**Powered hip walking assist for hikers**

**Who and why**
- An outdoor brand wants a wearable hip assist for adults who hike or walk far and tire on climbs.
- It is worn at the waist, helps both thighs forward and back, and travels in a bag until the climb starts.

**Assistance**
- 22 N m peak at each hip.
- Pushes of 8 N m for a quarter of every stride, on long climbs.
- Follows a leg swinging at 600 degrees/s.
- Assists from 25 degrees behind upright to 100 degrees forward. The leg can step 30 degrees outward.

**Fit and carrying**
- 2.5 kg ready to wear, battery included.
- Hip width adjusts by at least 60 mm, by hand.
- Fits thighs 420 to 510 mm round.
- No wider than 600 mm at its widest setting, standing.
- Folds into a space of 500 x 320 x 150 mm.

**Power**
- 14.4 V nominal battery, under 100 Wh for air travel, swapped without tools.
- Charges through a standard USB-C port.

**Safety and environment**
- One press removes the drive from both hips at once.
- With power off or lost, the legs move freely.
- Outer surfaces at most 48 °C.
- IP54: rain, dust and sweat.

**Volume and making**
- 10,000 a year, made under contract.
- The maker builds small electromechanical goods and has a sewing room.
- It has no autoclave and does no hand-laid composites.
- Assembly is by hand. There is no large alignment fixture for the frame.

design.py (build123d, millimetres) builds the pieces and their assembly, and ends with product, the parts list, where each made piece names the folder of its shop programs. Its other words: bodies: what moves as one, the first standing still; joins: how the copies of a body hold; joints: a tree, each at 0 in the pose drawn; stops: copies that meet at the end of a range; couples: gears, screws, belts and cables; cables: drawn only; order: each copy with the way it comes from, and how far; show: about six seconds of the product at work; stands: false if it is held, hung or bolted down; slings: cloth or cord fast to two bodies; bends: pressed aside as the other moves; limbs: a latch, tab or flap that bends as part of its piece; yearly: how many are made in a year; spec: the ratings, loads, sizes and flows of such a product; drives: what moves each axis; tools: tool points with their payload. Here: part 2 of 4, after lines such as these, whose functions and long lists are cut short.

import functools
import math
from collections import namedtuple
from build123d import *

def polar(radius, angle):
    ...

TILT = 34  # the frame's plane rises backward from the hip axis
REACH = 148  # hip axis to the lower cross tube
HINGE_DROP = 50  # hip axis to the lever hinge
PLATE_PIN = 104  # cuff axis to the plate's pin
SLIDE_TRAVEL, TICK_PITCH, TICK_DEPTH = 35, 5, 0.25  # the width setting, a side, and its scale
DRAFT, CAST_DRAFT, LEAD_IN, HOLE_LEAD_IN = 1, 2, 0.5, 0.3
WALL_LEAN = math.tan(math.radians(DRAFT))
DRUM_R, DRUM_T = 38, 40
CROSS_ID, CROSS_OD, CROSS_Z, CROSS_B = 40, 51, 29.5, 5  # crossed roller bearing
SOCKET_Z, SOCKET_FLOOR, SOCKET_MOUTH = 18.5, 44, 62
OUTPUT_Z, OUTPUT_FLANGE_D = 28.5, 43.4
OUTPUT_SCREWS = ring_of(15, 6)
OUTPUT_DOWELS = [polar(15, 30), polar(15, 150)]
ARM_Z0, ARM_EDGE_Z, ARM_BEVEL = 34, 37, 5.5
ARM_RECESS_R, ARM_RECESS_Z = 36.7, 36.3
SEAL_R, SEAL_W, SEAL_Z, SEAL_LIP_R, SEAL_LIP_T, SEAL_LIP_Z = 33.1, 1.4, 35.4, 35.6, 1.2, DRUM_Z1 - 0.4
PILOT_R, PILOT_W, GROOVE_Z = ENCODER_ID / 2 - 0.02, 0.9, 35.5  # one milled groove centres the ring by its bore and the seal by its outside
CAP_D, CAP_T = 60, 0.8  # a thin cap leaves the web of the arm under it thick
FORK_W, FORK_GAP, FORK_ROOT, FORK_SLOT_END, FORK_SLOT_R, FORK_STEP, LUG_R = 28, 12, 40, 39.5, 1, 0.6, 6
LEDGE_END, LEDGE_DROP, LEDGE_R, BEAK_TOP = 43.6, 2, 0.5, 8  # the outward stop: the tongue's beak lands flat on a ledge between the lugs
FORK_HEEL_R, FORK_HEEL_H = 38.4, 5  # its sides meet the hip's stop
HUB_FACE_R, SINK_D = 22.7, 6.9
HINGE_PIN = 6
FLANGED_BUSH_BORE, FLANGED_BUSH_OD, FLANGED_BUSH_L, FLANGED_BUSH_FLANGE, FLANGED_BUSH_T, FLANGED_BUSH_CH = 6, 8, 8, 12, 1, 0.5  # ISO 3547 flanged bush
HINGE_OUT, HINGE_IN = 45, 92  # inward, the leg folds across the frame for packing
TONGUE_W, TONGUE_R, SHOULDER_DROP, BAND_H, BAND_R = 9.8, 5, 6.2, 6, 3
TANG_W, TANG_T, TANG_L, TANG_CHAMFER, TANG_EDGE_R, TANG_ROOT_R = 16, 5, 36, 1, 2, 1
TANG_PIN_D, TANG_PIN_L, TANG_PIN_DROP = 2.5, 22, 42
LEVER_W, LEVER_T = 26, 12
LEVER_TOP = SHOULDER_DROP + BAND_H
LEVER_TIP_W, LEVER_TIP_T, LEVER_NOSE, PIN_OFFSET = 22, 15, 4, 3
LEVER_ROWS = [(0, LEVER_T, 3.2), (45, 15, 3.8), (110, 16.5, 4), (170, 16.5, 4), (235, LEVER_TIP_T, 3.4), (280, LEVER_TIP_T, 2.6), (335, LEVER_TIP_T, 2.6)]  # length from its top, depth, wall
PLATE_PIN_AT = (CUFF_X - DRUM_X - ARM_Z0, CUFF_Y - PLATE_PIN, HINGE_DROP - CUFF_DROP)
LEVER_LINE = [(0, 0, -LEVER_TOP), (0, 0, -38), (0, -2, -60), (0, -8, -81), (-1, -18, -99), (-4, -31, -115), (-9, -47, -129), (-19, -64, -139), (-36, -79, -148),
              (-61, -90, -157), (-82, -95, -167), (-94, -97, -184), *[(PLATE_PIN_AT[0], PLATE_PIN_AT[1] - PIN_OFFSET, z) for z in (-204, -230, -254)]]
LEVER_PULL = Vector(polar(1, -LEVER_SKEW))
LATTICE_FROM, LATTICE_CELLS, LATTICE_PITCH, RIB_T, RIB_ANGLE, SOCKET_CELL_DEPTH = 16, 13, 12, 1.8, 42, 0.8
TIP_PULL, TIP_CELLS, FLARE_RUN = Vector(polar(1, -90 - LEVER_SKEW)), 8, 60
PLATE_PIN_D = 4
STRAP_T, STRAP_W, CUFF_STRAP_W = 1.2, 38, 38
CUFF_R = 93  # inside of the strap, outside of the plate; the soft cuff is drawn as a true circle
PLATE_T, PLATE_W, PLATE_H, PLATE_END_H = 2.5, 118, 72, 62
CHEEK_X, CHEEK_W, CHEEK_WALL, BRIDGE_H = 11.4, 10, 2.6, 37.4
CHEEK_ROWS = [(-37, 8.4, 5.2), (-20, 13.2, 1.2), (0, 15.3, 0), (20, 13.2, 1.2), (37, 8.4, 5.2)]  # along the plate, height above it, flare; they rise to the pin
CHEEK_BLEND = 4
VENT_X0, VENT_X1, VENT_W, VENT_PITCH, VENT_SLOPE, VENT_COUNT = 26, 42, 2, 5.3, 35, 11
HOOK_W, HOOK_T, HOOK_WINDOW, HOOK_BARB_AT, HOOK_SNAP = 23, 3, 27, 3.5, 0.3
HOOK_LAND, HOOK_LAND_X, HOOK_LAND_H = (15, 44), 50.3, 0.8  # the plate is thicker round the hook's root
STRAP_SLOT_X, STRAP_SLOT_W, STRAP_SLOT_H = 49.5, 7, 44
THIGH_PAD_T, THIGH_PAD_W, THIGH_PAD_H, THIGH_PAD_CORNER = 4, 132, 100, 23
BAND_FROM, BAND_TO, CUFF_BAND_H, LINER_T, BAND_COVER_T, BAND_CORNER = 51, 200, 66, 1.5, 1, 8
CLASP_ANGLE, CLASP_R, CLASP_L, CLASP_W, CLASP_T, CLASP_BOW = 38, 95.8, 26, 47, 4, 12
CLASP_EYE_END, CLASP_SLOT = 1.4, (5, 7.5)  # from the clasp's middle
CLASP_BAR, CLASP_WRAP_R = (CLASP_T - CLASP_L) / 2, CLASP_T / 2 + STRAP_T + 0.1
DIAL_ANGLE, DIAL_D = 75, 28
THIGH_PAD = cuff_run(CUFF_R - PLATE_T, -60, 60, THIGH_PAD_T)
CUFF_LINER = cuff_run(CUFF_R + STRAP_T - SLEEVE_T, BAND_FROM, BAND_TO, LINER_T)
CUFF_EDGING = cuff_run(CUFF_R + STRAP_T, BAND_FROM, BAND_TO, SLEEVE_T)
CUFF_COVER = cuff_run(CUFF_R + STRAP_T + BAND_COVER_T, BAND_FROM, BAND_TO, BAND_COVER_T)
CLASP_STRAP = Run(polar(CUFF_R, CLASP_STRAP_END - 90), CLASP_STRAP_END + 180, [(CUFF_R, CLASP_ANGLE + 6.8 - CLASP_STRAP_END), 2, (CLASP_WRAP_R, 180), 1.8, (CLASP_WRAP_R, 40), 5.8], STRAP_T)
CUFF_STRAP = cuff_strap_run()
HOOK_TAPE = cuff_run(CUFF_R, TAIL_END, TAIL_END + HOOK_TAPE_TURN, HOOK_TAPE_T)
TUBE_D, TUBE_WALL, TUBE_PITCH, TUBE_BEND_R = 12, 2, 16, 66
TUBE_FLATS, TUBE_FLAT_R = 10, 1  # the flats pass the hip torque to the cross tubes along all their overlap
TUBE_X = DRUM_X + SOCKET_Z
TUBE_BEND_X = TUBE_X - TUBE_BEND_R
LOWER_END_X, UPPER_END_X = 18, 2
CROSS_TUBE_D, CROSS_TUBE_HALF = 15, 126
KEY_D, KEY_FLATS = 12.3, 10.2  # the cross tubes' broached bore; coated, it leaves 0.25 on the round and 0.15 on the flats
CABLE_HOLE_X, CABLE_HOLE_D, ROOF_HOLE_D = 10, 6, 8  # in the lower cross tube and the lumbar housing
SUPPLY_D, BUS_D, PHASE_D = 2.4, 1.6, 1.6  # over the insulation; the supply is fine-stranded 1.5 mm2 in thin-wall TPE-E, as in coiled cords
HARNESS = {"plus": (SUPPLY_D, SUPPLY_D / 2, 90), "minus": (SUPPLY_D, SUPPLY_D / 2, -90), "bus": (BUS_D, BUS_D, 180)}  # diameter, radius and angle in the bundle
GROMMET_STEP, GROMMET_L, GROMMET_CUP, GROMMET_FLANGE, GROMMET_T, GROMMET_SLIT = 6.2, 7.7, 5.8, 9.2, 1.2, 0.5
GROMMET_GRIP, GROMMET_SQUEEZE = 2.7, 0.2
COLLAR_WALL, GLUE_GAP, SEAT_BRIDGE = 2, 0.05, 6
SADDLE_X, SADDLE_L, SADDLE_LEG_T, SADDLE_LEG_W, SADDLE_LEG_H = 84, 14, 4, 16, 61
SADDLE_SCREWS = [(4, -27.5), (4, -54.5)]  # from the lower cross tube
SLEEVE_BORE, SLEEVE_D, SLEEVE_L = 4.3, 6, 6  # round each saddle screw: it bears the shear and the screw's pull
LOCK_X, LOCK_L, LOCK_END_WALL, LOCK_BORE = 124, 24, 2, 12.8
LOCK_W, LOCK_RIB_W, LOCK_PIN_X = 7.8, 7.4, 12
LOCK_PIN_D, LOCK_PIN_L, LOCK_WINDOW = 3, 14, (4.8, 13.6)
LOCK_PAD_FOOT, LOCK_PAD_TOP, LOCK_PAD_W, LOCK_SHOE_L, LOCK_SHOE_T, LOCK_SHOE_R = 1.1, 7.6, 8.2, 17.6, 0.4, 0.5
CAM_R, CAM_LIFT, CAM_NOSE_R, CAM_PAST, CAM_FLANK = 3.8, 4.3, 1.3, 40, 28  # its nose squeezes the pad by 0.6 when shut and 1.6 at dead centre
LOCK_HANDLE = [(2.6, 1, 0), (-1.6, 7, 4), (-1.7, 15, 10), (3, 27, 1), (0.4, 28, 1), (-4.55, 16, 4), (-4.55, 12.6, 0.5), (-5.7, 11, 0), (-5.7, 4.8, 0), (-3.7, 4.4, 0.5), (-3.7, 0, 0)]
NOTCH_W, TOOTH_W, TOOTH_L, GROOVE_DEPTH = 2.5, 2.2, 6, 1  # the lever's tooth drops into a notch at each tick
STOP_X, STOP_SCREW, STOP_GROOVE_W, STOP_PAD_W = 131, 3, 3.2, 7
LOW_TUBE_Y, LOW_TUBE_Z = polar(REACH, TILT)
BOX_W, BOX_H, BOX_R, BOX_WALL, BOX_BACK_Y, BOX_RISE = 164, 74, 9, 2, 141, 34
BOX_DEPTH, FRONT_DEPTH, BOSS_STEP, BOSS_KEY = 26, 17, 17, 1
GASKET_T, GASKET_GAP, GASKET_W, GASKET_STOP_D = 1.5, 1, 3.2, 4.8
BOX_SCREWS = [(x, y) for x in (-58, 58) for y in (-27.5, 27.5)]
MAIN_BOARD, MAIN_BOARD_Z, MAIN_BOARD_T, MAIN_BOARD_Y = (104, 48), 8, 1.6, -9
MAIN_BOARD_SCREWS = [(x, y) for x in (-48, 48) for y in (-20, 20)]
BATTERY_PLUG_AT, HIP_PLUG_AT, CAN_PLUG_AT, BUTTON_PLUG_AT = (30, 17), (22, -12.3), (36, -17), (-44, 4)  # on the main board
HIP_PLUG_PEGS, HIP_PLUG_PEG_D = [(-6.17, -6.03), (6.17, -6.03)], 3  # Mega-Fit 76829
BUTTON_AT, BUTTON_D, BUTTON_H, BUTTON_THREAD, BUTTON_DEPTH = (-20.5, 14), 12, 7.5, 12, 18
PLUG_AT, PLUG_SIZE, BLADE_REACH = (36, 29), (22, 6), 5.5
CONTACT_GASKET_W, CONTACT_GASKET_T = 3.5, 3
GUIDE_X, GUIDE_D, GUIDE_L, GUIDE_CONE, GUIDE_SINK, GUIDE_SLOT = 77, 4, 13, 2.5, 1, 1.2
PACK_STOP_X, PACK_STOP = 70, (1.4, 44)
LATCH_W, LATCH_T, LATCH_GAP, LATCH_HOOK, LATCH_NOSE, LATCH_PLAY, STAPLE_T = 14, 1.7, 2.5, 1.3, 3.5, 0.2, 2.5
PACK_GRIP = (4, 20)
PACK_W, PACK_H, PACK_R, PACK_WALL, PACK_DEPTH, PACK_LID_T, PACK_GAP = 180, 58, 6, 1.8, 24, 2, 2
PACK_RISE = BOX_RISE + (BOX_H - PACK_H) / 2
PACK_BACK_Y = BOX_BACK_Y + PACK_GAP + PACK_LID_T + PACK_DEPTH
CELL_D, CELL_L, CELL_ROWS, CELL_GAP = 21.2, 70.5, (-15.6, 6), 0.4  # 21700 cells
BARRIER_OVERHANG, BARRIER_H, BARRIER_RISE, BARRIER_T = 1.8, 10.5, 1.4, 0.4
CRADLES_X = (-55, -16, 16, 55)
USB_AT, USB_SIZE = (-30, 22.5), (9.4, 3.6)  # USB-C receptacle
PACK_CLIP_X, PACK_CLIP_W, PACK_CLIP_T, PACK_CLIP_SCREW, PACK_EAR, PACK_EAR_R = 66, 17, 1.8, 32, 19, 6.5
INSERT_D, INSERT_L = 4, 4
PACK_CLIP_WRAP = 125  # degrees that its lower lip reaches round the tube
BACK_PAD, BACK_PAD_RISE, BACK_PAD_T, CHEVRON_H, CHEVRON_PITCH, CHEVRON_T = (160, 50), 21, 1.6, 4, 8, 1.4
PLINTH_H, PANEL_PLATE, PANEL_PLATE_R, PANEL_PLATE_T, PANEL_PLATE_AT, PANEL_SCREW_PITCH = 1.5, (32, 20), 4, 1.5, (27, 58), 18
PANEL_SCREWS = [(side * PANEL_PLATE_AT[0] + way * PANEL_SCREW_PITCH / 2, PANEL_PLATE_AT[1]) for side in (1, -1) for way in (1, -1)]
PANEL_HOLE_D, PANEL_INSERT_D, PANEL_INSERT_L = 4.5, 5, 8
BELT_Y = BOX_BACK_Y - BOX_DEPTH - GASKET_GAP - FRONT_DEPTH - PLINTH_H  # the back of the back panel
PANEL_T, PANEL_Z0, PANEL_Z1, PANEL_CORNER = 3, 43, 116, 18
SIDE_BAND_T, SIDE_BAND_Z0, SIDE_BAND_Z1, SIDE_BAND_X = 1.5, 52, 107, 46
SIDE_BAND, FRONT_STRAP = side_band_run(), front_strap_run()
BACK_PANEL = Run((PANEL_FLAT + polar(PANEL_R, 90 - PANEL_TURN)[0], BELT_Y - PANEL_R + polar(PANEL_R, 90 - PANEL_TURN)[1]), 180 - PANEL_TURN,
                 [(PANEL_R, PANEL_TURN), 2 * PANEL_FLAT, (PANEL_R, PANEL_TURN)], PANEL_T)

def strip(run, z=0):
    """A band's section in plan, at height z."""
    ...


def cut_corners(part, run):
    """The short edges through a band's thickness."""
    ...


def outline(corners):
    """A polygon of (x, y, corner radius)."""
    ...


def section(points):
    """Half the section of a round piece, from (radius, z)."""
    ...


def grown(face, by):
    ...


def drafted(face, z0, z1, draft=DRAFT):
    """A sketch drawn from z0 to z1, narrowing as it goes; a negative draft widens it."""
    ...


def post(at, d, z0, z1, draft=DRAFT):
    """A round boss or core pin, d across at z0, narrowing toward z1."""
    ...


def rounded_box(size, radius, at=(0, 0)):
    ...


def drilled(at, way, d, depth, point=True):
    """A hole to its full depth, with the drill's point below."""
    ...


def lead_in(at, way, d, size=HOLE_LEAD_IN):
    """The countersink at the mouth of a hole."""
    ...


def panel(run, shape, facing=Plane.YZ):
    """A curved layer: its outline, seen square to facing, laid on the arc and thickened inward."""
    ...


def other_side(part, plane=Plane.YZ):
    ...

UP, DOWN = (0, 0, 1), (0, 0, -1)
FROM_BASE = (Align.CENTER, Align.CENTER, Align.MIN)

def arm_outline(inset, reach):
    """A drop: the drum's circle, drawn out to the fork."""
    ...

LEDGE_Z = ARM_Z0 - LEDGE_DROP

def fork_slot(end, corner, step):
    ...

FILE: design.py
def arm_forging():
    """It is solid between the lugs: the slot, the ledge and the beak's room over it are milled."""
    side = Plane((0, -HINGE_DROP, ARM_Z0), x_dir=(0, 1, 0), z_dir=(1, 0, 0))
    with BuildPart() as arm:
        add(drafted(arm_outline(0, HINGE_DROP + LUG_R + 2), ARM_Z0, ARM_EDGE_Z, CAST_DRAFT))
        loft([Pos(0, 0, ARM_EDGE_Z) * grown(arm_outline(0, HINGE_DROP + LUG_R + 2), -(ARM_EDGE_Z - ARM_Z0) * math.tan(math.radians(CAST_DRAFT))), Pos(0, 0, DRUM_T) * arm_outline(ARM_BEVEL, HINGE_DROP + LUG_R + 1)], ruled=True)
        add(drafted(rounded_box((FORK_W, 20), 0, (0, -FORK_ROOT - 10)), ARM_Z0, ARM_Z0 - LUG_R, CAST_DRAFT))
        add(drafted(rounded_box((FORK_W, 8), 0, (0, -FORK_ROOT)), ARM_Z0, ARM_Z0 - FORK_HEEL_H, CAST_DRAFT))
        add(post((0, 0), 2 * FORK_HEEL_R, ARM_Z0, ARM_Z0 - LUG_R, -CAST_DRAFT), mode=Mode.SUBTRACT)
        with BuildSketch(side):  # the lugs' ends are round, so that the leg folds in until the fitting's shoulders land on the fork's inner face
            with BuildLine():
                tip, crown, inner = (polar(LUG_R, angle) for angle in (180, 105, 270))
                for angle, end in ((140, crown), (225, inner)):
                    ThreePointArc(tip, polar(LUG_R - 0.1, angle), end)
                Polyline(crown, (crown[0] + 3, 9), (-15, 9), (-15, -9), (0, -9), inner)
            make_face()
        extrude(amount=FORK_W, both=True, mode=Mode.SUBTRACT)
        revolve(section([(OUTPUT_FLANGE_D / 2, ARM_Z0), (ARM_RECESS_R, ARM_Z0), (ARM_RECESS_R - 0.2, GROOVE_Z), (PILOT_R - PILOT_W, GROOVE_Z), (PILOT_R - PILOT_W - 0.3, ARM_RECESS_Z),
                         (OUTPUT_FLANGE_D / 2 + 0.2, ARM_RECESS_Z)]), Axis.Z, mode=Mode.SUBTRACT)
        add(post((0, 0), CAP_D + 0.6, DRUM_T, DRUM_T - CAP_T, 5), mode=Mode.SUBTRACT)
    return arm.part


def make_output_arm():
    with BuildPart() as arm:
        add(arm_forging())
        extrude(fork_slot(LEDGE_END, LEDGE_R, 0), DRUM_T, mode=Mode.SUBTRACT)
        extrude(Pos(0, 0, LEDGE_Z) * fork_slot(FORK_SLOT_END, FORK_SLOT_R, FORK_STEP), DRUM_T - LEDGE_Z, mode=Mode.SUBTRACT)  # the beak's room
        with Locations((0, 0, ARM_Z0)):  # the hub's face clamps the bearing's inner ring
            Cylinder(HUB_FACE_R, CROSS_Z + CROSS_B - ARM_Z0, align=FROM_BASE, mode=Mode.SUBTRACT)
        revolve(section([(PILOT_R - HOLE_LEAD_IN, GROOVE_Z), (SEAL_R + SEAL_W + HOLE_LEAD_IN, GROOVE_Z), (SEAL_R + SEAL_W, GROOVE_Z + HOLE_LEAD_IN), (SEAL_R + SEAL_W, ARM_RECESS_Z),
                         (PILOT_R, ARM_RECESS_Z), (PILOT_R, GROOVE_Z + HOLE_LEAD_IN)]), Axis.Z, mode=Mode.SUBTRACT)
        with Locations(*[(*at, DRUM_T - CAP_T) for at in OUTPUT_SCREWS]):
            CounterSinkHole(3.4 / 2, SINK_D / 2, counter_sink_angle=90)
        with Locations(*OUTPUT_DOWELS):
            Hole(3 / 2, DRUM_T)
        add([lead_in((*at, CROSS_Z + CROSS_B), UP, 3) for at in OUTPUT_DOWELS], mode=Mode.SUBTRACT)
        add(drilled((-FORK_W, -HINGE_DROP, ARM_Z0), (1, 0, 0), FLANGED_BUSH_OD, 2 * FORK_W), mode=Mode.SUBTRACT)
    return arm.part


def make_lip_seal():
    """Its body is bonded in the output arm's groove. Its lip, drawn free, bends with about 3 N onto the housing's end, which is faced, bare and greased."""
    with BuildPart() as seal:
        revolve(section([(SEAL_R, ARM_RECESS_Z), (SEAL_R + SEAL_W, ARM_RECESS_Z), (SEAL_R + SEAL_W, SEAL_Z), (SEAL_LIP_R + SEAL_LIP_T, SEAL_LIP_Z), (SEAL_LIP_R, SEAL_LIP_Z),
                         (SEAL_R + SEAL_W - SEAL_LIP_T, SEAL_Z), (SEAL_R, SEAL_Z)]), Axis.Z)
    return seal.part


def make_cap():
    with BuildPart() as cap:
        Cylinder(CAP_D / 2, CAP_T, align=FROM_BASE)
    return cap.part


# ---- Leg
def beak_face(height):
    """How far outside the pin the beak's face lies at this height, so that it meets the ledge flat."""
    return (height * math.sin(math.radians(HINGE_OUT)) - LEDGE_DROP) / math.cos(math.radians(HINGE_OUT))


def make_root_fitting():
    """About its pin, which lies along x: a tongue whose beak is the outward stop, a band whose shoulders are the inward one, and the tang that is bonded and pinned in the lever."""
    below = Plane.XZ.offset(LEVER_TOP)
    with BuildPart() as fitting:
        extrude(below * rounded_box((LEVER_W, LEVER_T), BAND_R), -BAND_H)
        extrude(Plane.XZ.offset(SHOULDER_DROP) * rounded_box((TONGUE_W, LEVER_T), 0), -SHOULDER_DROP - LUG_R)
        fillet(fitting.edges().filter_by(Axis.X).group_by(Axis.Y)[-1].sort_by(Axis.Z)[0], TONGUE_R)
        with BuildSketch(Plane.YZ):
            add(outline([(LUG_R, beak_face(LUG_R), 0), (BEAK_TOP, beak_face(BEAK_TOP), 0), (BEAK_TOP, LEVER_T / 2, 0), (LUG_R, LEVER_T / 2, 0)]))
        extrude(amount=TONGUE_W / 2, both=True)
        extrude(below * rounded_box((TANG_W, TANG_T), TANG_EDGE_R), TANG_L)
        tip, shoulder = fitting.faces().filter_by(Plane.XZ).sort_by(Axis.Y)[:2]
        fillet(shoulder.inner_wires()[0].edges(), TANG_ROOT_R)
        chamfer(tip.edges(), TANG_CHAMFER)
        add([drilled((-LEVER_W, y, 0), (1, 0, 0), d - 0.02, 2 * LEVER_W) for y, d in ((0, HINGE_PIN), (-TANG_PIN_DROP, TANG_PIN_D))], mode=Mode.SUBTRACT)
        add([lead_in((side * TONGUE_W / 2, 0, 0), (-side, 0, 0), HINGE_PIN) for side in (1, -1)], mode=Mode.SUBTRACT)
    return fitting.part


@functools.cache
def lever_line():
    return Edge.make_spline(LEVER_LINE, [DOWN, DOWN])


def lever_gauge(along):
    """Depth and wall: both are greatest at the bend, where the push on the thigh bends the lever the weak way."""
    first, last = next(rows for rows in zip(LEVER_ROWS, LEVER_ROWS[1:]) if along <= rows[1][0])
    return [a + (b - a) * (along - first[0]) / (last[0] - first[0]) for a, b in zip(first[1:], last[1:])]


def lever_station(along):
    """The plane of the lever's section at this length from its top (x across, y away from the thigh), its width and its depth."""
    line = lever_line()
    at, way = line.position_at(along / line.length), line.tangent_at(along / line.length)
    turn = min(max((-at.Y - 12) / 84, 0), 1)
    out = Vector(polar(1, -90 * turn ** 1.5))
    out = (out - way * out.dot(way)).normalized()
    width = LEVER_W + (LEVER_TIP_W - LEVER_W) * min(max(-at.X / 70, 0), 1)
    return Plane(at, x_dir=out.cross(way), z_dir=way), width, lever_gauge(along)[0]


def lever_section(plane, width, depth):
    """Flat behind, where the rims carry the bending; the sides are cambered for the mould, and the front has a crown and two bevels."""
    w, d = width / 2, depth / 2
    half = [(w - 0.1 * d, -d, 0.25 * d), (w, -0.2 * d, depth), (w - 0.08 * d, 0.35 * d, 0.3 * d), (0.55 * w, d, 0.3 * d)]
    rim = outline([*half, *((-x, y, r) for x, y, r in half[::-1])]).outer_wire()
    return [plane.from_local_coords(rim.position_at(k / 36)) for k in range(36)]


def closed(points):
    return Wire([Edge.make_spline(points, periodic=True, parameters=list(range(len(points) + 1)))])


def lever_steps(first, last, step=9):
    count = round((last - first) / step)
    return [first + (last - first) * k / count for k in range(count + 1)]


def lever_nose():
    """The sections of the rounded end."""
    plane, width, depth = lever_station(lever_line().length)
    rows = [polar(LEVER_NOSE, angle) for angle in range(0, 90, 20)]
    return [lever_section(plane.offset(ahead), *(size * (1 - 2 * (LEVER_NOSE - beside) / width) for size in (width, depth))) for beside, ahead in rows]


@functools.cache
def lever_body():
    with BuildPart() as body:
        add(Solid.make_loft([closed(lever_section(*lever_station(s))) for s in lever_steps(0, lever_line().length)]))
        add(Solid.make_loft([closed(points) for points in lever_nose()]))
    return body.part


def channel_section(along, pull, flare):
    """The hollow behind the lever's front wall, open against the pull; flare breaks the edges of its rim."""
    (plane, width, depth), wall = lever_station(along), lever_gauge(along)[1]
    across = plane.z_dir.cross(pull).normalized()
    ahead = across.cross(plane.z_dir)

    def flat(points):
        return [((p - plane.origin).dot(across), (p - plane.origin).dot(ahead)) for p in points]

    inner = flat(lever_section(plane, width - 2 * wall, depth - 2 * wall))
    mouth = sorted(flat(plane.from_local_coords((side * (width / 2 - wall - 0.4), -depth / 2)) for side in (1, -1)))
    left, right = max(min(inner)[0] + 0.4, mouth[0][0]), min(max(inner)[0] - 0.4, mouth[1][0])
    floor = []
    for u in (left + (right - left) * k / 4 for k in range(5)):
        floor.append((u, max(a[1] + (b[1] - a[1]) * (u - a[0]) / (b[0] - a[0]) for a, b in zip(inner, inner[1:] + inner) if (a[0] - u) * (b[0] - u) <= 0)))
    walls = [[(u + side * 0.3, rim + 1.8), (u + side * (0.6 + flare), rim - 1), (u + side * (0.9 + flare), -15)][0 if flare else 2:]
             for u, (_, rim), side in ((right, mouth[1], 1), (left, mouth[0], -1))]
    points = [plane.origin + across * u + pull * (v / pull.dot(ahead)) for u, v in [*floor, *walls[0], *walls[1][::-1]]]
    return Wire([Edge.make_spline(points[:5], parameters=list(range(5))), *(Edge.make_line(a, b) for a, b in zip(points[4:], [*points[5:], points[0]]))])


def channel(first, last, pull, flare=0):
    """Its ends lean outward, for draft. The flare starts from nothing, so that it leaves no notch in the rim at the bend."""
    hollow = Solid.make_loft([channel_section(s, pull, flare * min(max((s - first) / FLARE_RUN, 0.01), 1)) for s in lever_steps(first - 7, last + 7)])
    for along, way in ((first, 1), (last, -1)):
        plane = lever_station(along)[0]
        normal = (plane.z_dir - pull * plane.z_dir.dot(pull)).normalized() * way - pull * 0.04
        hollow = hollow.cut(Solid.make_cylinder(34, 16, Plane(plane.origin, z_dir=-normal)))
    return hollow


LATTICE_TO = LATTICE_FROM + LATTICE_CELLS * LATTICE_PITCH


def crossed_ribs(along, pull):
    plane = lever_station(along)[0]
    flat = Plane(plane.origin, x_dir=plane.z_dir.cross(pull), z_dir=pull)
    return [flat * Rot(0, 0, way * RIB_ANGLE) * drafted(rounded_box((36, RIB_T - 0.4), 0), -28, 14, -0.7) for way in (1, -1)]


@functools.cache
def lever_cells():
    """The diamond pockets of the upper lever: its channel, less crossed ribs and the socket of the tang."""
    ribs = [rib for k in range(LATTICE_CELLS) for rib in crossed_ribs(LATTICE_FROM + (k + 0.5) * LATTICE_PITCH, LEVER_PULL)]
    socket = Plane.YZ * drafted(rounded_box((2 * LEVER_W, 2 * (LEVER_TOP + TANG_L + LEVER_ROWS[0][2])), 0), SOCKET_CELL_DEPTH - LEVER_T / 2, LEVER_T, -CAST_DRAFT)
    return channel(LATTICE_FROM, LATTICE_TO, LEVER_PULL).cut(*ribs, socket).solids()


@functools.cache
def lever_tip_hollow():
    """The lower channel. Its ribs, which end under the rim, carry the twist where the lever crosses the thigh."""
    ribs = []
    for k in range(TIP_CELLS):
        along = LATTICE_TO + (k + 1.5) * LATTICE_PITCH
        plane, _, depth = lever_station(along)
        sunk = plane * Solid.make_box(40, 20, 40).moved(Pos(-20, 1 - depth / 2, -20))
        ribs += [rib & sunk for rib in crossed_ribs(along, TIP_PULL)]
    return channel(LATTICE_TO - 2, lever_line().length - 0.5, TIP_PULL, flare=1.4).cut(*ribs)


def tang_pocket():
    mouth = rounded_box((TANG_T + 0.7, TANG_W + 0.7), TANG_EDGE_R + 0.35)
    return drafted(mouth, -LEVER_TOP, -LEVER_TOP - TANG_L - 0.5, 0.5) + drafted(grown(mouth, 0.7), -LEVER_TOP, -LEVER_TOP - 1.5, 35)


@functools.cache
def make_left_lever():
    with BuildPart() as lever:
        add(lever_body())
        add([*lever_cells(), lever_tip_hollow(), tang_pocket()], mode=Mode.SUBTRACT)
        add(drilled(Vector(PLATE_PIN_AT) - (LEVER_W, 0, 0), (1, 0, 0), PLATE_PIN_D + 0.2, 2 * LEVER_W), mode=Mode.SUBTRACT)
        add(drilled((0, LEVER_W / 2, -TANG_PIN_DROP), (0, -1, 0), TANG_PIN_D, (LEVER_W + TANG_PIN_L) / 2), mode=Mode.SUBTRACT)
    return lever.part


def make_right_lever():
    return other_side(make_left_lever())


def cheek(side, inset=0):
    """The rounded ridge on one side of the lever, which blends into the plate; inset gives its hollow."""
    foot, rows = CUFF_R - 12, []
    for y, high, flare in CHEEK_ROWS:
        inner, outer, top = CHEEK_X + flare + inset, CHEEK_X + CHEEK_W + flare / 2 - inset, CUFF_R + high - inset
        toe, crown = math.sqrt(CUFF_R ** 2 - (outer + 0.9) ** 2), outer - inner - 0.8
        skirt = [(outer + 1.4, foot, 0)] if inset else [(outer + 6, foot, 0), (outer + 6, toe - 2.2, 0), (outer + 0.9, toe + 0.2, CHEEK_BLEND)]
        corners = [(inner - 0.3, foot, 0), *skirt, (outer - 0.6, top, 0.62 * crown), (inner + 0.2, top, 0.33 * crown)]
        rows.append(Plane.XZ.offset(-y) * outline([(side * x, z, r) for x, z, r in corners]))
    return Solid.make_loft([row.outer_wire() for row in rows])


def by_clasp(along, out):
    """From the clasp's middle to the plate's x and z."""
    return tuple(Vector(along, CLASP_R + out).rotate(Axis.Z, -CLASP_ANGLE))[:2]


HOOK_BARB, HOOK_THROAT = CLASP_BAR - HOOK_BARB_AT, CLASP_T / 2 + 0.15
HOOK_MOUTH = math.sqrt((CUFF_R + HOOK_LAND_H) ** 2 - HOOK_BARB ** 2) - CLASP_R + CLASP_T - HOOK_SNAP
HOOK_X, HOOK_TIP = by_clasp(CLASP_BAR, 0)[0] + HOOK_THROAT, by_clasp(HOOK_BARB - 2, HOOK_MOUTH + 1)


def hook_throat():
    """The room of the clasp's bar, which the core reaches through a window in the plate."""
    lip = by_clasp(HOOK_BARB + 1.6, HOOK_THROAT)
    root = lip[1] - (HOOK_X - lip[0]) * math.tan(math.radians(CLASP_ANGLE))
    profile = outline([(HOOK_TIP[0] - 0.4, root - 20, 0), (HOOK_X + 1, root - 20, 0), (HOOK_X, root, 2), (*lip, 1.5), (*by_clasp(HOOK_BARB + 0.3, HOOK_MOUTH - 0.25), 0.8), (*HOOK_TIP, 0)])
    prism = Solid.extrude(Plane.XZ.offset(HOOK_WINDOW) * profile, (0, 2 * HOOK_WINDOW, 0))
    return prism & drafted(rounded_box((2 * (HOOK_X + 0.3), HOOK_WINDOW), 2.5), root - 20, CUFF_R)


def hook_land():
    crown = Solid.make_cylinder(CUFF_R + HOOK_LAND_H, 2 * PLATE_H, Plane.XZ.offset(-PLATE_H))
    return crown & drafted(rounded_box(HOOK_LAND, 5, (HOOK_LAND_X, 0)), CUFF_R - 25, CUFF_R)


def clasp_catch():
    """A hook moulded on the plate. The strap pulls the clasp against its post; a barb keeps it in when the strap is slack."""
    back, foot = HOOK_X + HOOK_T, math.sqrt(CUFF_R ** 2 - HOOK_X ** 2) - 8
    brow = by_clasp(HOOK_BARB - 2, HOOK_THROAT + HOOK_T)
    profile = outline([(HOOK_TIP[0] + 1, foot, 0), (back + 1.8, foot, 0), (back, brow[1] - (back - brow[0]) * math.tan(math.radians(CLASP_ANGLE)), 4), (*brow, 2.5), (*HOOK_TIP, 0)])
    prism = Solid.extrude(Plane.XZ.offset(HOOK_W) * profile, (0, 2 * HOOK_W, 0))
    return prism & drafted(rounded_box((2 * PLATE_W, HOOK_W), 0), foot, CUFF_R + 5)


def thigh_plate_moulding():
    """About the cuff's axis, which lies along y; z runs forward."""
    back, half, mouth = CUFF_R - PLATE_T, PLATE_W / 2, CHEEK_X + CHEEK_ROWS[0][2]
    plan = outline([(-half, -PLATE_END_H / 2, 16), (-30, -PLATE_H / 2, 60), (30, -PLATE_H / 2, 60), (half, -PLATE_END_H / 2, 16),
                    (half, PLATE_END_H / 2, 16), (30, PLATE_H / 2, 60), (-30, PLATE_H / 2, 60), (-half, PLATE_END_H / 2, 16)])
    with BuildPart() as plate:
        with BuildSketch(Plane.XZ):
            Circle(CUFF_R)
        extrude(amount=PLATE_H, both=True)
        add([cheek(1), cheek(-1), hook_land(), clasp_catch()])
        add(hook_throat(), mode=Mode.SUBTRACT)
        add(drafted(plan, CUFF_R - 30, CUFF_R + 20), mode=Mode.INTERSECT)
        for side in (1, -1):
            add(cheek(side, CHEEK_WALL) & drafted(grown(plan, -CHEEK_WALL), CUFF_R - 30, CUFF_R + 20), mode=Mode.SUBTRACT)
            notch = [(-CHEEK_X - 0.2, BRIDGE_H / 2, 1.5), (CHEEK_X + 0.2, BRIDGE_H / 2, 1.5), (mouth, PLATE_H / 2 + 4, 0), (-mouth, PLATE_H / 2 + 4, 0)]
            add(drafted(outline([(x, side * y, r) for x, y, r in notch]), back - 3, CUFF_R + 1, -DRAFT), mode=Mode.SUBTRACT)  # its edge stops the tilt
            for k in range(VENT_COUNT):
                middle = (side * (VENT_X0 + VENT_X1) / 2, (k - (VENT_COUNT - 1) / 2) * VENT_PITCH - 0.5)
                length = (VENT_X1 - VENT_X0) / math.cos(math.radians(VENT_SLOPE)) * (0.6 if k in (0, VENT_COUNT - 1) else 1)
                add(drafted(Pos(middle) * Rot(0, 0, -side * VENT_SLOPE) * rounded_box((length, VENT_W - 0.3), 0.6), CUFF_R - 16, CUFF_R, -DRAFT), mode=Mode.SUBTRACT)
        add(drafted(rounded_box((STRAP_SLOT_W, STRAP_SLOT_H), 3, (-STRAP_SLOT_X, 0)), CUFF_R - 22, CUFF_R, -DRAFT), mode=Mode.SUBTRACT)
        with BuildSketch(Plane.XZ):
            Circle(back)
        extrude(amount=PLATE_H, both=True, mode=Mode.SUBTRACT)
    return plate.part


def make_thigh_plate():
    with BuildPart() as plate:
        add(thigh_plate_moulding())
        add(drilled((-LEVER_W, 0, PLATE_PIN), (1, 0, 0), PLATE_PIN_D, 2 * LEVER_W), mode=Mode.SUBTRACT)
    return plate.part


def band(run, height, corner=0):
    """A strip of cloth of even height, centred on z = 0."""
    with BuildPart() as cloth:
        extrude(strip(run), height / 2, both=True)
        if corner:
            fillet(cut_corners(cloth, run), corner)
    return cloth.part


def make_thigh_pad():
    """Its soft rim stands out over the plate, and gives way to the lever in the last degrees of the tilt."""
    return panel(THIGH_PAD, rounded_box((THIGH_PAD_W, THIGH_PAD_H), THIGH_PAD_CORNER), Plane.XZ)


def make_cuff_strap():
    return band(CUFF_STRAP, CUFF_STRAP_W)


def make_hook_tape():
    """Sewn on the cuff strap's tail."""
    return band(HOOK_TAPE, CUFF_STRAP_W - 2, 3)


def make_clasp_strap():
    return band(CLASP_STRAP, CUFF_STRAP_W)


def make_clasp_hook():
    """A closed loop, x along the strap: its round bow goes under the plate's hook, the pull is tied on its middle bar, and the strap is sewn round the last."""
    x, y = CLASP_L / 2, CLASP_W / 2
    with BuildPart() as loop:
        with BuildSketch():
            add(outline([(-x, -y, CLASP_BOW), (x, -y, 4), (x, y, 4), (-x, y, CLASP_BOW)]))
            for first, last, corner in ((CLASP_T - x, CLASP_EYE_END, CLASP_BOW - CLASP_T), (*CLASP_SLOT, 1)):
                add(outline([(first, CLASP_T - y, corner), (last, CLASP_T - y, 1), (last, y - CLASP_T, 1), (first, y - CLASP_T, corner)]), mode=Mode.SUBTRACT)
        extrude(amount=CLASP_T / 2, both=True)
        fillet(loop.faces().filter_by(Plane.XY).edges(), CLASP_T / 2 - 0.3)
    return loop.part


def make_cuff_liner():
    return band(CUFF_LINER, CUFF_BAND_H, BAND_CORNER)


def make_cuff_edging():
    """One along each edge, between liner and cover: they leave the sleeve in which the lace draws the strap."""
    with BuildPart() as edging:
        add(band(CUFF_EDGING, CUFF_BAND_H, BAND_CORNER))
        split(bisect_by=Plane.XY.offset(CUFF_STRAP_W / 2 + 0.5))
    return edging.part


def make_cuff_cover():
    with BuildPart() as cover:
        add(band(CUFF_COVER, CUFF_BAND_H, BAND_CORNER))
        add(drilled((*polar(CUFF_R - 2, DIAL_ANGLE - 90), 0), (*polar(1, DIAL_ANGLE - 90), 0), 12, 10), mode=Mode.SUBTRACT)  # the lace's way to the dial
    return cover.part


# ---- Rear frame
LOCK_STEP, LOCK_WINDOW_END = CROSS_TUBE_HALF - LOCK_X, LOCK_L / 2 - LOCK_END_WALL
LOCK_Z = (LOCK_STEP + LOCK_WINDOW_END) / 2
SETTINGS = range(0, SLIDE_TRAVEL + 1, TICK_PITCH)
PLUMB = Vector(0, *polar(1, -90 - TILT))


def hip_tube_line(end):
    with BuildLine(mode=Mode.PRIVATE) as path:
        FilletPolyline((end, REACH), (TUBE_X, REACH), (TUBE_X, SOCKET_FLOOR), radius=TUBE_BEND_R)
    return path.wire()

def hip_tube(end):
    """In the frame's plane, for the left; turned over it serves the right. It is bare where it slides."""
    path = hip_tube_line(end)
    with BuildPart() as tube:
        with BuildSketch(Plane((end, REACH, 0), z_dir=(1, 0, 0))):
            Circle(TUBE_D / 2)
            Circle(TUBE_D / 2 - TUBE_WALL, mode=Mode.SUBTRACT)
        sweep(path=path)
        chamfer([face.outer_wire().edge() for face in tube.faces().filter_by(GeomType.PLANE)], LEAD_IN)
        with BuildSketch(Plane.XZ.offset(-REACH)):
            for side in (1, -1):
                add(rounded_box((TUBE_BEND_X, TUBE_D), TUBE_FLAT_R, (TUBE_BEND_X / 2, side * (TUBE_FLATS + TUBE_D) / 2)))
        extrude(amount=TUBE_D, both=True, mode=Mode.SUBTRACT)
        with BuildSketch(Plane.XZ.offset(TUBE_D / 2 - GROOVE_DEPTH - REACH)):  # the stop screw's groove
            with Locations((STOP_X - SLIDE_TRAVEL / 2, 0)):
                SlotOverall(SLIDE_TRAVEL + STOP_SCREW, STOP_GROOVE_W)
        extrude(amount=TUBE_WALL, mode=Mode.SUBTRACT)
    return tube.part


def make_hip_tube():
    """The lower one, which carries the harness."""
    with BuildPart() as tube:
        add(hip_tube(LOWER_END_X))
        with Locations(*[(LOCK_X + LOCK_Z - x, REACH + TUBE_D / 2) for x in SETTINGS]):
            Box(NOTCH_W, 2 * GROOVE_DEPTH, TUBE_D, mode=Mode.SUBTRACT)
        add(lead_in((LOWER_END_X, REACH, 0), (1, 0, 0), TUBE_D - 2 * TUBE_WALL), mode=Mode.SUBTRACT)
    return tube.part


def make_upper_hip_tube():
    with BuildPart() as tube:
        add(hip_tube(UPPER_END_X))
        with BuildSketch():  # the width scale, read at the collar's end
            with Locations(*[(LOCK_X + LOCK_L / 2 - x, REACH + TUBE_D / 2 - TICK_DEPTH) for x in SETTINGS]):
                Polygon((0, 0), (1, 1), (-1, 1), align=None)
        extrude(amount=TUBE_D, both=True, mode=Mode.SUBTRACT)
    return tube.part


def cross_tube_section(stock=0):
    """Its bore, broached to size, has the hip tube's two flats. Hard anodised and sealed with PTFE, it lets the arm slide under a push at the drum."""
    with BuildSketch(mode=Mode.PRIVATE) as profile:
        Circle(KEY_D / 2 - stock)
        Rectangle(CROSS_TUBE_D, KEY_FLATS - 2 * stock, mode=Mode.INTERSECT)
    return Face(Wire.make_circle(CROSS_TUBE_D / 2), [profile.wire()])


def make_upper_cross_tube():
    with BuildPart() as tube:
        extrude(Plane.YZ * cross_tube_section(), CROSS_TUBE_HALF, both=True)
        add([lead_in((side * CROSS_TUBE_HALF, 0, 0), (-side, 0, 0), KEY_D) for side in (1, -1)], mode=Mode.SUBTRACT)
    return tube.part


def make_lower_cross_tube():
    with BuildPart() as tube:
        add(make_upper_cross_tube())
        add([drilled((side * CABLE_HOLE_X, 0, 0), PLUMB, CABLE_HOLE_D, CROSS_TUBE_D) for side in (1, -1)], mode=Mode.SUBTRACT)  # the harnesses leave here
    return tube.part


def make_harness_grommet():
    """Its flange lies on z = 0. It is slit, so that it goes round a finished harness; its hole squeezes the slit shut."""
    body, nose, cup = ROOF_HOLE_D / 2 + 0.1, CABLE_HOLE_D / 2 + 0.1, GROMMET_CUP / 2
    with BuildPart() as grommet:
        revolve(section([(cup + 0.6, GROMMET_T), (GROMMET_FLANGE / 2, GROMMET_T), (GROMMET_FLANGE / 2, 0), (body, 0), (body, -GROMMET_STEP), (nose, -GROMMET_STEP), (nose, -GROMMET_L),
                         (0, -GROMMET_L), (0, GROMMET_GRIP - GROMMET_L), (cup, GROMMET_GRIP - GROMMET_L), (cup, 0)]), Axis.Z)
        with BuildSketch():
            Circle(BUS_D / 2 + GROMMET_SQUEEZE)
            for d, radius, angle in HARNESS.values():
                with Locations(polar(radius, angle)):
                    Circle((d - GROMMET_SQUEEZE) / 2)
            Rectangle(GROMMET_FLANGE, GROMMET_SLIT, align=(Align.MIN, Align.CENTER))
        extrude(amount=GROMMET_L, both=True, mode=Mode.SUBTRACT)
    return grommet.part


COLLAR_D = CROSS_TUBE_D + 2 * COLLAR_WALL


def twin_rings(d, waist=2.5):
    """The outline round both tubes, with a waist between them."""
    half = TUBE_PITCH / 2
    angle = math.degrees(math.asin(half / (d / 2 + waist)))
    x, y = polar(d / 2, -angle)
    with BuildSketch() as rings:
        with BuildLine():
            for side in (1, -1):
                ThreePointArc((x, side * (half + y)), (0, side * (half + d / 2)), (-x, side * (half + y)))
                ThreePointArc((side * x, half + y), (side * (polar(d / 2 + waist, angle)[0] - waist), 0), (side * x, -half - y))
        make_face()
    return rings.face()


LOCK_TUBES = [(0, -TUBE_PITCH / 2), (0, TUBE_PITCH / 2)]


def twin_seats(z0, z1, draft=0.5):
    """The seats of both cross tubes, widening toward z1; they run together where the tubes are closest."""
    return [*(post(at, CROSS_TUBE_D + 2 * GLUE_GAP, z0, z1, -draft) for at in LOCK_TUBES), drafted(rounded_box((SEAT_BRIDGE, TUBE_PITCH), 0), z0, z1, -draft)]


def saddle_moulding():
    """About the lower cross tube: x backward, y up."""
    between = Rot(0, 0, TILT) * Pos(0, TUBE_PITCH / 2)
    with BuildPart() as saddle:
        for way in (1, -1):
            add(between * drafted(twin_rings(COLLAR_D), 0, way * SADDLE_L / 2))
            add(drafted(rounded_box((SADDLE_LEG_W, SADDLE_LEG_H), 5, (SADDLE_SCREWS[0][0], -SADDLE_LEG_H / 2)), 0, way * SADDLE_LEG_T / 2))
        for way in (1, -1):
            mouths = [lead_in((*at, way * SADDLE_L / 2), (0, 0, -way), CROSS_TUBE_D, LEAD_IN) for at in LOCK_TUBES]
            add([between * hollow for hollow in (*twin_seats(0, way * SADDLE_L), *mouths)], mode=Mode.SUBTRACT)
    return saddle.part


def make_saddle():
    with BuildPart() as saddle:
        add(saddle_moulding())
        with Locations(*SADDLE_SCREWS):
            Hole(SLEEVE_D / 2)
        add([lead_in((*at, way * SADDLE_LEG_T / 2), (0, 0, -way), SLEEVE_D) for at in SADDLE_SCREWS for way in (1, -1)], mode=Mode.SUBTRACT)
    return saddle.part


STOP_AT = ((STOP_X - LOCK_X + LOCK_L / 2) * WALL_LEAN - COLLAR_D / 2 - 0.08, -TUBE_PITCH / 2, STOP_X - LOCK_X)


def lock_bores():
    return [post(at, LOCK_BORE, LOCK_STEP, LOCK_L, -DRAFT) for at in LOCK_TUBES]


def lock_pin_core():
    """Lightens the rib, and lets a punch drive the pin out."""
    return post((LOCK_PIN_X, 0), LOCK_PIN_D + 0.4, LOCK_L / 2 - LOCK_PIN_L, -LOCK_L, -DRAFT)


def lock_window():
    """The room of the lever and, deeper between the tubes, of the pad; it opens backward."""
    back, height = Plane((0, 0, LOCK_Z), x_dir=(0, 1, 0), z_dir=(1, 0, 0)), LOCK_WINDOW_END - LOCK_STEP
    rooms = [(1, LOCK_PAD_W + 0.2), (LOCK_WINDOW[0], 2 * LOCK_WINDOW[1])]
    return [back * drafted(rounded_box((width, height + 2 * (floor - 1) * math.tan(math.radians(DRAFT))), 0), floor, 2 * COLLAR_D, -DRAFT) for floor, width in rooms]


def lock_collar_casting():
    """Between the two tubes: x backward, z outward along them."""
    rib = LOCK_PIN_X + LOCK_RIB_W / 2
    lands = [rounded_box((rib, LOCK_RIB_W), 2.5, (rib / 2, 0)), *(rounded_box((COLLAR_D / 2, STOP_PAD_W), 0, (-COLLAR_D / 4 - 0.05, y)) for _, y in LOCK_TUBES)]
    with BuildPart() as collar:
        add([drafted(face, -LOCK_L / 2, LOCK_L / 2) for face in (twin_rings(COLLAR_D), *lands)])
        add([*twin_seats(LOCK_STEP, -LOCK_L), *lock_bores(), *lock_window(), lock_pin_core()], mode=Mode.SUBTRACT)
    return collar.part


def make_lock_collar():
    mouth = (LOCK_PIN_X, 0, LOCK_L / 2)
    with BuildPart() as collar:
        add(lock_collar_casting())
        add([drilled(mouth, DOWN, LOCK_PIN_D - 0.02, LOCK_PIN_L + 1), lead_in(mouth, DOWN, LOCK_PIN_D)], mode=Mode.SUBTRACT)
        add(drilled((0, *STOP_AT[1:]), (-1, 0, 0), STOP_SCREW, COLLAR_D), mode=Mode.SUBTRACT)
    return collar.part


def make_lock_pad():
    """A wedge of 50 Shore A between the two hip tubes, drawn free: it takes up their play, and is the spring that holds the lever shut."""
    with BuildPart() as pad:
        with BuildSketch(mode=Mode.PRIVATE) as flatted:
            Circle(TUBE_D / 2)
            Rectangle(TUBE_D, TUBE_FLATS, mode=Mode.INTERSECT)
        with BuildSketch(Plane.XY.offset(LOCK_Z)):
            add(rounded_box((LOCK_PAD_TOP - LOCK_PAD_FOOT, LOCK_PAD_W), 0, ((LOCK_PAD_TOP + LOCK_PAD_FOOT) / 2, 0)))
            with Locations(*LOCK_TUBES):
                add(flatted.sketch, mode=Mode.SUBTRACT)
        extrude(amount=LOCK_W / 2, both=True)
    return pad.part


def make_lock_shoe():
    """A spring strip bonded on the pad. The cam slides on it, and its tail bears on the window's end, so that shutting doesn't drag the rubber."""
    with BuildPart() as shoe:
        extrude(rounded_box((LOCK_SHOE_L, LOCK_W), LOCK_SHOE_R), LOCK_SHOE_T)
    return shoe.part


def make_lock_lever():
    """About its pin: x backward, y down. Shut, the cam is well past centre and presses the tooth onto the floor of a notch in the lower hip tube; a finger fits behind the tip."""
    tooth = rounded_box((3, TOOTH_L), 0, (TUBE_D / 2 - GROOVE_DEPTH - LOCK_PIN_X + 1.5, TUBE_PITCH / 2))
    apex = CAM_LIFT + CAM_NOSE_R / math.sin(math.radians(CAM_FLANK))
    heel = (apex - 1.5) * math.tan(math.radians(CAM_FLANK))
    with BuildPart() as lever:
        with BuildSketch(mode=Mode.PRIVATE) as side:
            Circle(CAM_R)
            add(outline([(1.5, -heel, 0), (apex, 0, CAM_NOSE_R), (1.5, heel, 0)]), rotation=180 + CAM_PAST)
            add(outline(LOCK_HANDLE))
        for way in (1, -1):
            add([drafted(side.face(), 0, way * LOCK_W / 2, 0.6), drafted(tooth, 0, way * TOOTH_W / 2)])
        Hole((LOCK_PIN_D + 0.2) / 2)
    return lever.part


def shell(size, radius, wall, depth):
    """An open box on its floor, full size at the rim."""
    rim = rounded_box(size, radius)
    return drafted(rim, depth, 0).cut(drafted(grown(rim, -wall), depth, wall))


PACK_DROP = PACK_RISE - BOX_RISE
LATCH_Y = -PACK_H / 2 - LATCH_GAP - LATCH_T  # the underside of the battery's latch
STAPLE_Z = -PACK_GAP - PACK_LID_T


def staple_window():
    """The latch's hook drops in here, behind the staple's bar."""
    return Plane.XZ * drafted(rounded_box((LATCH_W + 2, -STAPLE_Z - 0.4), 0, (0, STAPLE_Z / 2 - 0.2)), -PACK_DROP - LATCH_Y, BOX_H, -0.5)


def staple():
    """Two cheeks and a bar on the housing's back, under the battery."""
    top = PACK_DROP + LATCH_Y - LATCH_PLAY
    with BuildPart(mode=Mode.PRIVATE) as catch:
        add(drafted(rounded_box((LATCH_W + 2 + 2 * STAPLE_T, STAPLE_T), 0, (0, top - STAPLE_T / 2)), 0, STAPLE_Z - STAPLE_T))
        add(staple_window(), mode=Mode.SUBTRACT)
    return catch.part


def lumbar_housing_moulding():
    with BuildPart() as housing:
        add(shell((BOX_W, BOX_H), BOX_R, BOX_WALL, BOX_DEPTH))
        for at in BOX_SCREWS:
            add(post(at, GASKET_STOP_D, BOX_DEPTH, BOX_DEPTH + GASKET_GAP + BOSS_KEY))  # it keys into the cover, which stops on it
            add(post(at, 7.4, BOX_DEPTH, BOSS_STEP, -DRAFT))
            add(post(at, 8.4, BOSS_STEP, BOX_WALL, -DRAFT))
            add(post(at, 2.4, BOX_DEPTH + GASKET_GAP + BOSS_KEY, BOSS_STEP + 0.5, 0.6), mode=Mode.SUBTRACT)
            add(post(at, 5, BOSS_STEP - 1.6, 0, -DRAFT), mode=Mode.SUBTRACT)  # cored from behind
        for x, y in MAIN_BOARD_SCREWS:
            add(post((x, y + MAIN_BOARD_Y), 5, MAIN_BOARD_Z, BOX_WALL, -DRAFT))
            add(post((x, y + MAIN_BOARD_Y), 1.9, MAIN_BOARD_Z, BOX_WALL, 0.5), mode=Mode.SUBTRACT)
        for side in (1, -1):  # pointed pins find and carry the battery, and ribs stop it just past the latch
            add(post((side * GUIDE_X, 0), GUIDE_D, 0, GUIDE_CONE - GUIDE_L))
            add(post((side * GUIDE_X, 0), GUIDE_D - 2 * (GUIDE_L - GUIDE_CONE) * WALL_LEAN, GUIDE_CONE - GUIDE_L, -GUIDE_L, 25))
            add(drafted(rounded_box(PACK_STOP, 0, (side * PACK_STOP_X, PACK_DROP)), 0, LATCH_PLAY - PACK_GAP))
        add(staple())
        add(drafted(rounded_box(PLUG_SIZE, 1, PLUG_AT), BOX_WALL, 0, -DRAFT), mode=Mode.SUBTRACT)
    return housing.part


TUBE_OVER_BOX = BOX_BACK_Y - LOW_TUBE_Y
BOX_SIDE_SCREWS = [(LOW_TUBE_Z + y - BOX_RISE, TUBE_OVER_BOX - x) for x, y in SADDLE_SCREWS]


def make_lumbar_housing():
    with BuildPart() as housing:
        add(lumbar_housing_moulding())
        for side in (1, -1):
            add([drilled((side * BOX_W / 2, y, z), (-side, 0, 0), SLEEVE_D + 2 * GLUE_GAP, 4) for y, z in BOX_SIDE_SCREWS], mode=Mode.SUBTRACT)
        add([drilled((side * CABLE_HOLE_X, BOX_H / 2, TUBE_OVER_BOX), (0, -1, 0), ROOF_HOLE_D, 4) for side in (1, -1)], mode=Mode.SUBTRACT)
        add(drilled((-BOX_W / 2, *BUTTON_AT), (1, 0, 0), BUTTON_D + 0.2, 4), mode=Mode.SUBTRACT)
    return housing.part


def make_lumbar_cover():
    floor = FRONT_DEPTH - BOSS_KEY - BOX_WALL
    with BuildPart() as cover:
        add(shell((BOX_W, BOX_H), BOX_R, BOX_WALL, FRONT_DEPTH))
        for at in BOX_SCREWS:  # wells for the screws' heads, under the pads
            add(post(at, 9, FRONT_DEPTH, BOX_WALL, -DRAFT))
            add(post(at, 6, floor, 0, -DRAFT), mode=Mode.SUBTRACT)
            add(post(at, 3.2, floor, FRONT_DEPTH, -DRAFT), mode=Mode.SUBTRACT)
            add(post(at, GASKET_STOP_D + 0.1, FRONT_DEPTH - BOSS_KEY, FRONT_DEPTH, -10), mode=Mode.SUBTRACT)
        for side in (1, -1):  # the back panel is screwed on these plinths; the side bands' ends lie beside them
            plinth = rounded_box(PANEL_PLATE, PANEL_PLATE_R, (side * PANEL_PLATE_AT[0], PANEL_PLATE_AT[1] - BOX_RISE))
            add(drafted(plinth, 0, -PLINTH_H))
            add(drafted(grown(plinth, -BOX_WALL), BOX_WALL, BOX_WALL - PLINTH_H), mode=Mode.SUBTRACT)
        for x, height in PANEL_SCREWS:
            add(post((x, height - BOX_RISE), PANEL_INSERT_D + 2 * BOX_WALL, PANEL_INSERT_L + 1, 0, -DRAFT))
            add(drilled((x, height - BOX_RISE, -PLINTH_H), UP, PANEL_INSERT_D, PANEL_INSERT_L + 0.5, point=False), mode=Mode.SUBTRACT)
    return cover.part


def make_panel_plate():
    """Clamps the back panel on the lumbar cover."""
    with BuildPart() as plate:
        with BuildSketch():
            RectangleRounded(*PANEL_PLATE, PANEL_PLATE_R)
            with GridLocations(PANEL_SCREW_PITCH, 1, 2, 1):
                Circle(PANEL_HOLE_D / 2, mode=Mode.SUBTRACT)
        extrude(amount=PANEL_PLATE_T)
    return plate.part


def make_contact_gasket():
    """Closed-cell foam round the battery's contacts, at its free thickness."""
    with BuildPart() as gasket:
        with BuildSketch():
            add(grown(rounded_box(PLUG_SIZE, 1), 0.5 + CONTACT_GASKET_W))
            add(grown(rounded_box(PLUG_SIZE, 1), 0.5), mode=Mode.SUBTRACT)
        extrude(amount=CONTACT_GASKET_T)
    return gasket.part


def make_lumbar_gasket():
    """Closed-cell foam, at its free thickness."""
    with BuildPart() as gasket:
        with BuildSketch():
            add(rounded_box((BOX_W, BOX_H), BOX_R))
            add(rounded_box((BOX_W - 2 * GASKET_W, BOX_H - 2 * GASKET_W), BOX_R - GASKET_W), mode=Mode.SUBTRACT)
            for x, y in BOX_SCREWS:
                add(rounded_box((12, 15), 4, (x, y + math.copysign(1.5, y))))
            with Locations(*BOX_SCREWS):
                Circle(GASKET_STOP_D / 2 + 0.1, mode=Mode.SUBTRACT)
        extrude(amount=GASKET_T)
    return gasket.part


def make_main_board():
    with BuildPart() as board:
        with BuildSketch():
            Rectangle(*MAIN_BOARD)
            with Locations(*MAIN_BOARD_SCREWS):
                Circle(2.7 / 2, mode=Mode.SUBTRACT)
            with Locations(*[(side * HIP_PLUG_AT[0] + x, HIP_PLUG_AT[1] + y) for side in (1, -1) for x, y in HIP_PLUG_PEGS]):
                Circle(HIP_PLUG_PEG_D / 2, mode=Mode.SUBTRACT)
        extrude(amount=MAIN_BOARD_T)
    return board.part


CELL_Z = PACK_WALL + 0.5 + CELL_D / 2
PACK_SCREW_Z = PACK_BACK_Y - LOW_TUBE_Y - PACK_CLIP_SCREW


def latch_gap():
    return drafted(rounded_box((LATCH_W + 1, LATCH_GAP), 0, (0, -(PACK_H + LATCH_GAP) / 2)), PACK_DEPTH, LATCH_GAP, 0.6)


def latch():
    """A spring arm under the case. Its hook is square behind; a finger presses the arm up with about 12 N to free it."""
    back, top, height = PACK_DEPTH, LATCH_Y + LATCH_T, LATCH_T + LATCH_GAP + PACK_WALL / 2
    with BuildPart(mode=Mode.PRIVATE) as arm:
        add(drafted(rounded_box((LATCH_W, height), 0, (0, LATCH_Y + height / 2)), back, 0, 0.6))
        add(latch_gap(), mode=Mode.SUBTRACT)
        loft([Pos(0, 0, z) * rounded_box((width, thick), 0, (0, y - thick / 2))
              for z, width, y, thick in ((back, LATCH_W, top, LATCH_T + LATCH_HOOK), (back + LATCH_NOSE, LATCH_W - 2, top - 0.1, 1.2))], ruled=True)
    return arm.part


def battery_case_moulding():
    with BuildPart() as case:
        add(shell((PACK_W, PACK_H), PACK_R, PACK_WALL, PACK_DEPTH))
        add(latch())
        for x in CRADLES_X:
            with BuildPart():
                add(drafted(rounded_box((1.5, 2 * CELL_D + 4), 0, (x, sum(CELL_ROWS) / 2 - 0.5)), PACK_WALL - 0.5, CELL_Z - 4, 0.5))
                add([drilled((x - 5, y, CELL_Z), (1, 0, 0), CELL_D + 2 * GLUE_GAP, 10) for y in CELL_ROWS], mode=Mode.SUBTRACT)
        for side in (1, -1):  # pads for the clips' inserts
            add(drafted(rounded_box((2 * INSERT_D + 0.6, INSERT_L), 1, (side * PACK_CLIP_X, PACK_H / 2 - 0.6 - INSERT_L / 2)), PACK_WALL - 0.5, PACK_SCREW_Z + INSERT_D))
        add(drafted(rounded_box(USB_SIZE, 1.6, USB_AT), PACK_WALL, 0, -DRAFT), mode=Mode.SUBTRACT)
    return case.part


def make_battery_case():
    with BuildPart() as case:
        add(battery_case_moulding())
        add([drilled((side * PACK_CLIP_X, PACK_H / 2, PACK_SCREW_Z), (0, -1, 0), INSERT_D, INSERT_L + 1) for side in (1, -1)], mode=Mode.SUBTRACT)
    return case.part


def make_battery_lid():
    inside = grown(rounded_box((PACK_W, PACK_H), PACK_R), -PACK_WALL - 0.15)
    floor = PACK_LID_T + PACK_GAP - GUIDE_L - 0.5
    with BuildPart() as lid:
        add(drafted(rounded_box((PACK_W, PACK_H), PACK_R), 0, PACK_LID_T))
        add(drafted(rounded_box((PACK_W + 2 * PACK_GRIP[0], PACK_GRIP[1]), 3, (0, -PACK_DROP)), 0, PACK_LID_T))  # finger grips, level with the guide pins
        add(drafted(inside, 0, -1.5, 3))  # the lip that locates it for welding
        add(drafted(grown(inside, -1.2), 0, -1.5, -3), mode=Mode.SUBTRACT)
        for side, slot in ((1, GUIDE_SLOT), (-1, 0.05)):  # one guide is a slot, for the two mouldings' scatter
            with BuildSketch(mode=Mode.PRIVATE) as guide:
                with Locations((side * GUIDE_X, -PACK_DROP)):
                    SlotCenterToCenter(slot, GUIDE_D + 0.2)
            add(drafted(grown(guide.face(), 1.7), 0, floor - 1.6))
            add(drafted(guide.face(), PACK_LID_T, floor), mode=Mode.SUBTRACT)
            add(drafted(grown(guide.face(), GUIDE_SINK), PACK_LID_T, 0, 40), mode=Mode.SUBTRACT)
        add(drafted(rounded_box(PLUG_SIZE, 1, (PLUG_AT[0], PLUG_AT[1] - PACK_DROP)), 0, PACK_LID_T, -DRAFT), mode=Mode.SUBTRACT)
    return lid.part


def make_cell_barrier():
    """Fish paper between the two rows; it stands out between the string's two ends."""
    with BuildPart() as barrier:
        with Locations((-BARRIER_OVERHANG / 2, BARRIER_RISE)):
            Box(2 * CELL_L + BARRIER_OVERHANG, BARRIER_H, BARRIER_T, align=FROM_BASE)
    return barrier.part


PACK_TOP = PACK_RISE + PACK_H / 2 - LOW_TUBE_Z


def battery_clip_moulding():
    """About the lower cross tube, over which it snaps: x backward, y up. A thumb presses it on by the ear."""
    inner, outer = CROSS_TUBE_D / 2, CROSS_TUBE_D / 2 + PACK_CLIP_T
    with BuildPart() as clip:
        for way in (1, -1):
            add(post((0, 0), 2 * outer, 0, way * PACK_CLIP_W / 2, 0.6))
            add(drafted(outline([(6, -5, 0), (14, PACK_TOP, 3), (22.5, PACK_TOP, 0), (PACK_CLIP_SCREW + 5, PACK_TOP - 0.25, 0.5), (PACK_CLIP_SCREW + 5, PACK_TOP + 2.5, 0.5), (23.4, PACK_TOP + 2.5, 1.5),
                                 (21.5, PACK_EAR, 1.2), (18.8, PACK_EAR, 1.2), (19.8, PACK_TOP + 2.5, 1.5), (15, PACK_TOP + 2.5, 1.5), (7.5, -2.8, 0)]), 0, way * PACK_CLIP_W / 2, 0.6))
        extrude(Plane.YZ * rounded_box((2 * PACK_EAR + 0.2, PACK_CLIP_W + 0.2), PACK_EAR_R), 2 * PACK_CLIP_SCREW, both=True, mode=Mode.INTERSECT)
        for way in (1, -1):
            add(post((0, 0), 2 * inner, 0, way * PACK_CLIP_W, -0.5), mode=Mode.SUBTRACT)
            add(drafted(outline([(*polar(inner - 1, 100), 0), (*polar(2 * outer, 112), 0), (-2 * outer, 0, 0), (*polar(2 * outer, -PACK_CLIP_WRAP - 7), 0), (*polar(inner - 1, 3 - PACK_CLIP_WRAP), 0)]), 0, way * PACK_CLIP_W, -0.6), mode=Mode.SUBTRACT)
    return clip.part


def make_battery_clip():
    with BuildPart() as clip:
        add(battery_clip_moulding())
        add(drilled((PACK_CLIP_SCREW, PACK_TOP + 4, 0), (0, -1, 0), 3.4, 6), mode=Mode.SUBTRACT)
    return clip.part


def make_back_pad():
    rim = rounded_box(BACK_PAD, 14)
    half, step = BACK_PAD[1] / 2 + 1, 9
    with BuildPart() as pad:
        for k in range(-10, 11):
            spine = [(k * CHEVRON_PITCH + (step / 2 if i % 2 else -step / 2), half * (i / 2 - 1)) for i in range(5)]
            rib = [(x + CHEVRON_T * 0.7, y, 0) for x, y in spine] + [(x - CHEVRON_T * 0.7, y, 0) for x, y in spine[::-1]]
            add(drafted(outline(rib), BACK_PAD_T, BACK_PAD_T + CHEVRON_H, 3))
        add(drafted(grown(rim, -1.5), BACK_PAD_T, BACK_PAD_T + CHEVRON_H + 1, 15), mode=Mode.INTERSECT)
        add(drafted(rim, 0, BACK_PAD_T, 3))
    return pad.part


# ---- Belt: built about the middle of the hip axis
def make_back_panel():
    with BuildPart() as cloth:
        add(band(BACK_PANEL, PANEL_Z1 - PANEL_Z0, PANEL_CORNER))
        add([drilled((x, BELT_Y, height - (PANEL_Z0 + PANEL_Z1) / 2), (0, -1, 0), PANEL_HOLE_D, 2 * PANEL_T) for x, height in PANEL_SCREWS], mode=Mode.SUBTRACT)
    return cloth.part


def make_side_band():
    return band(SIDE_BAND, SIDE_BAND_Z1 - SIDE_BAND_Z0)


def make_front_strap():
    return band(FRONT_STRAP, STRAP_W)
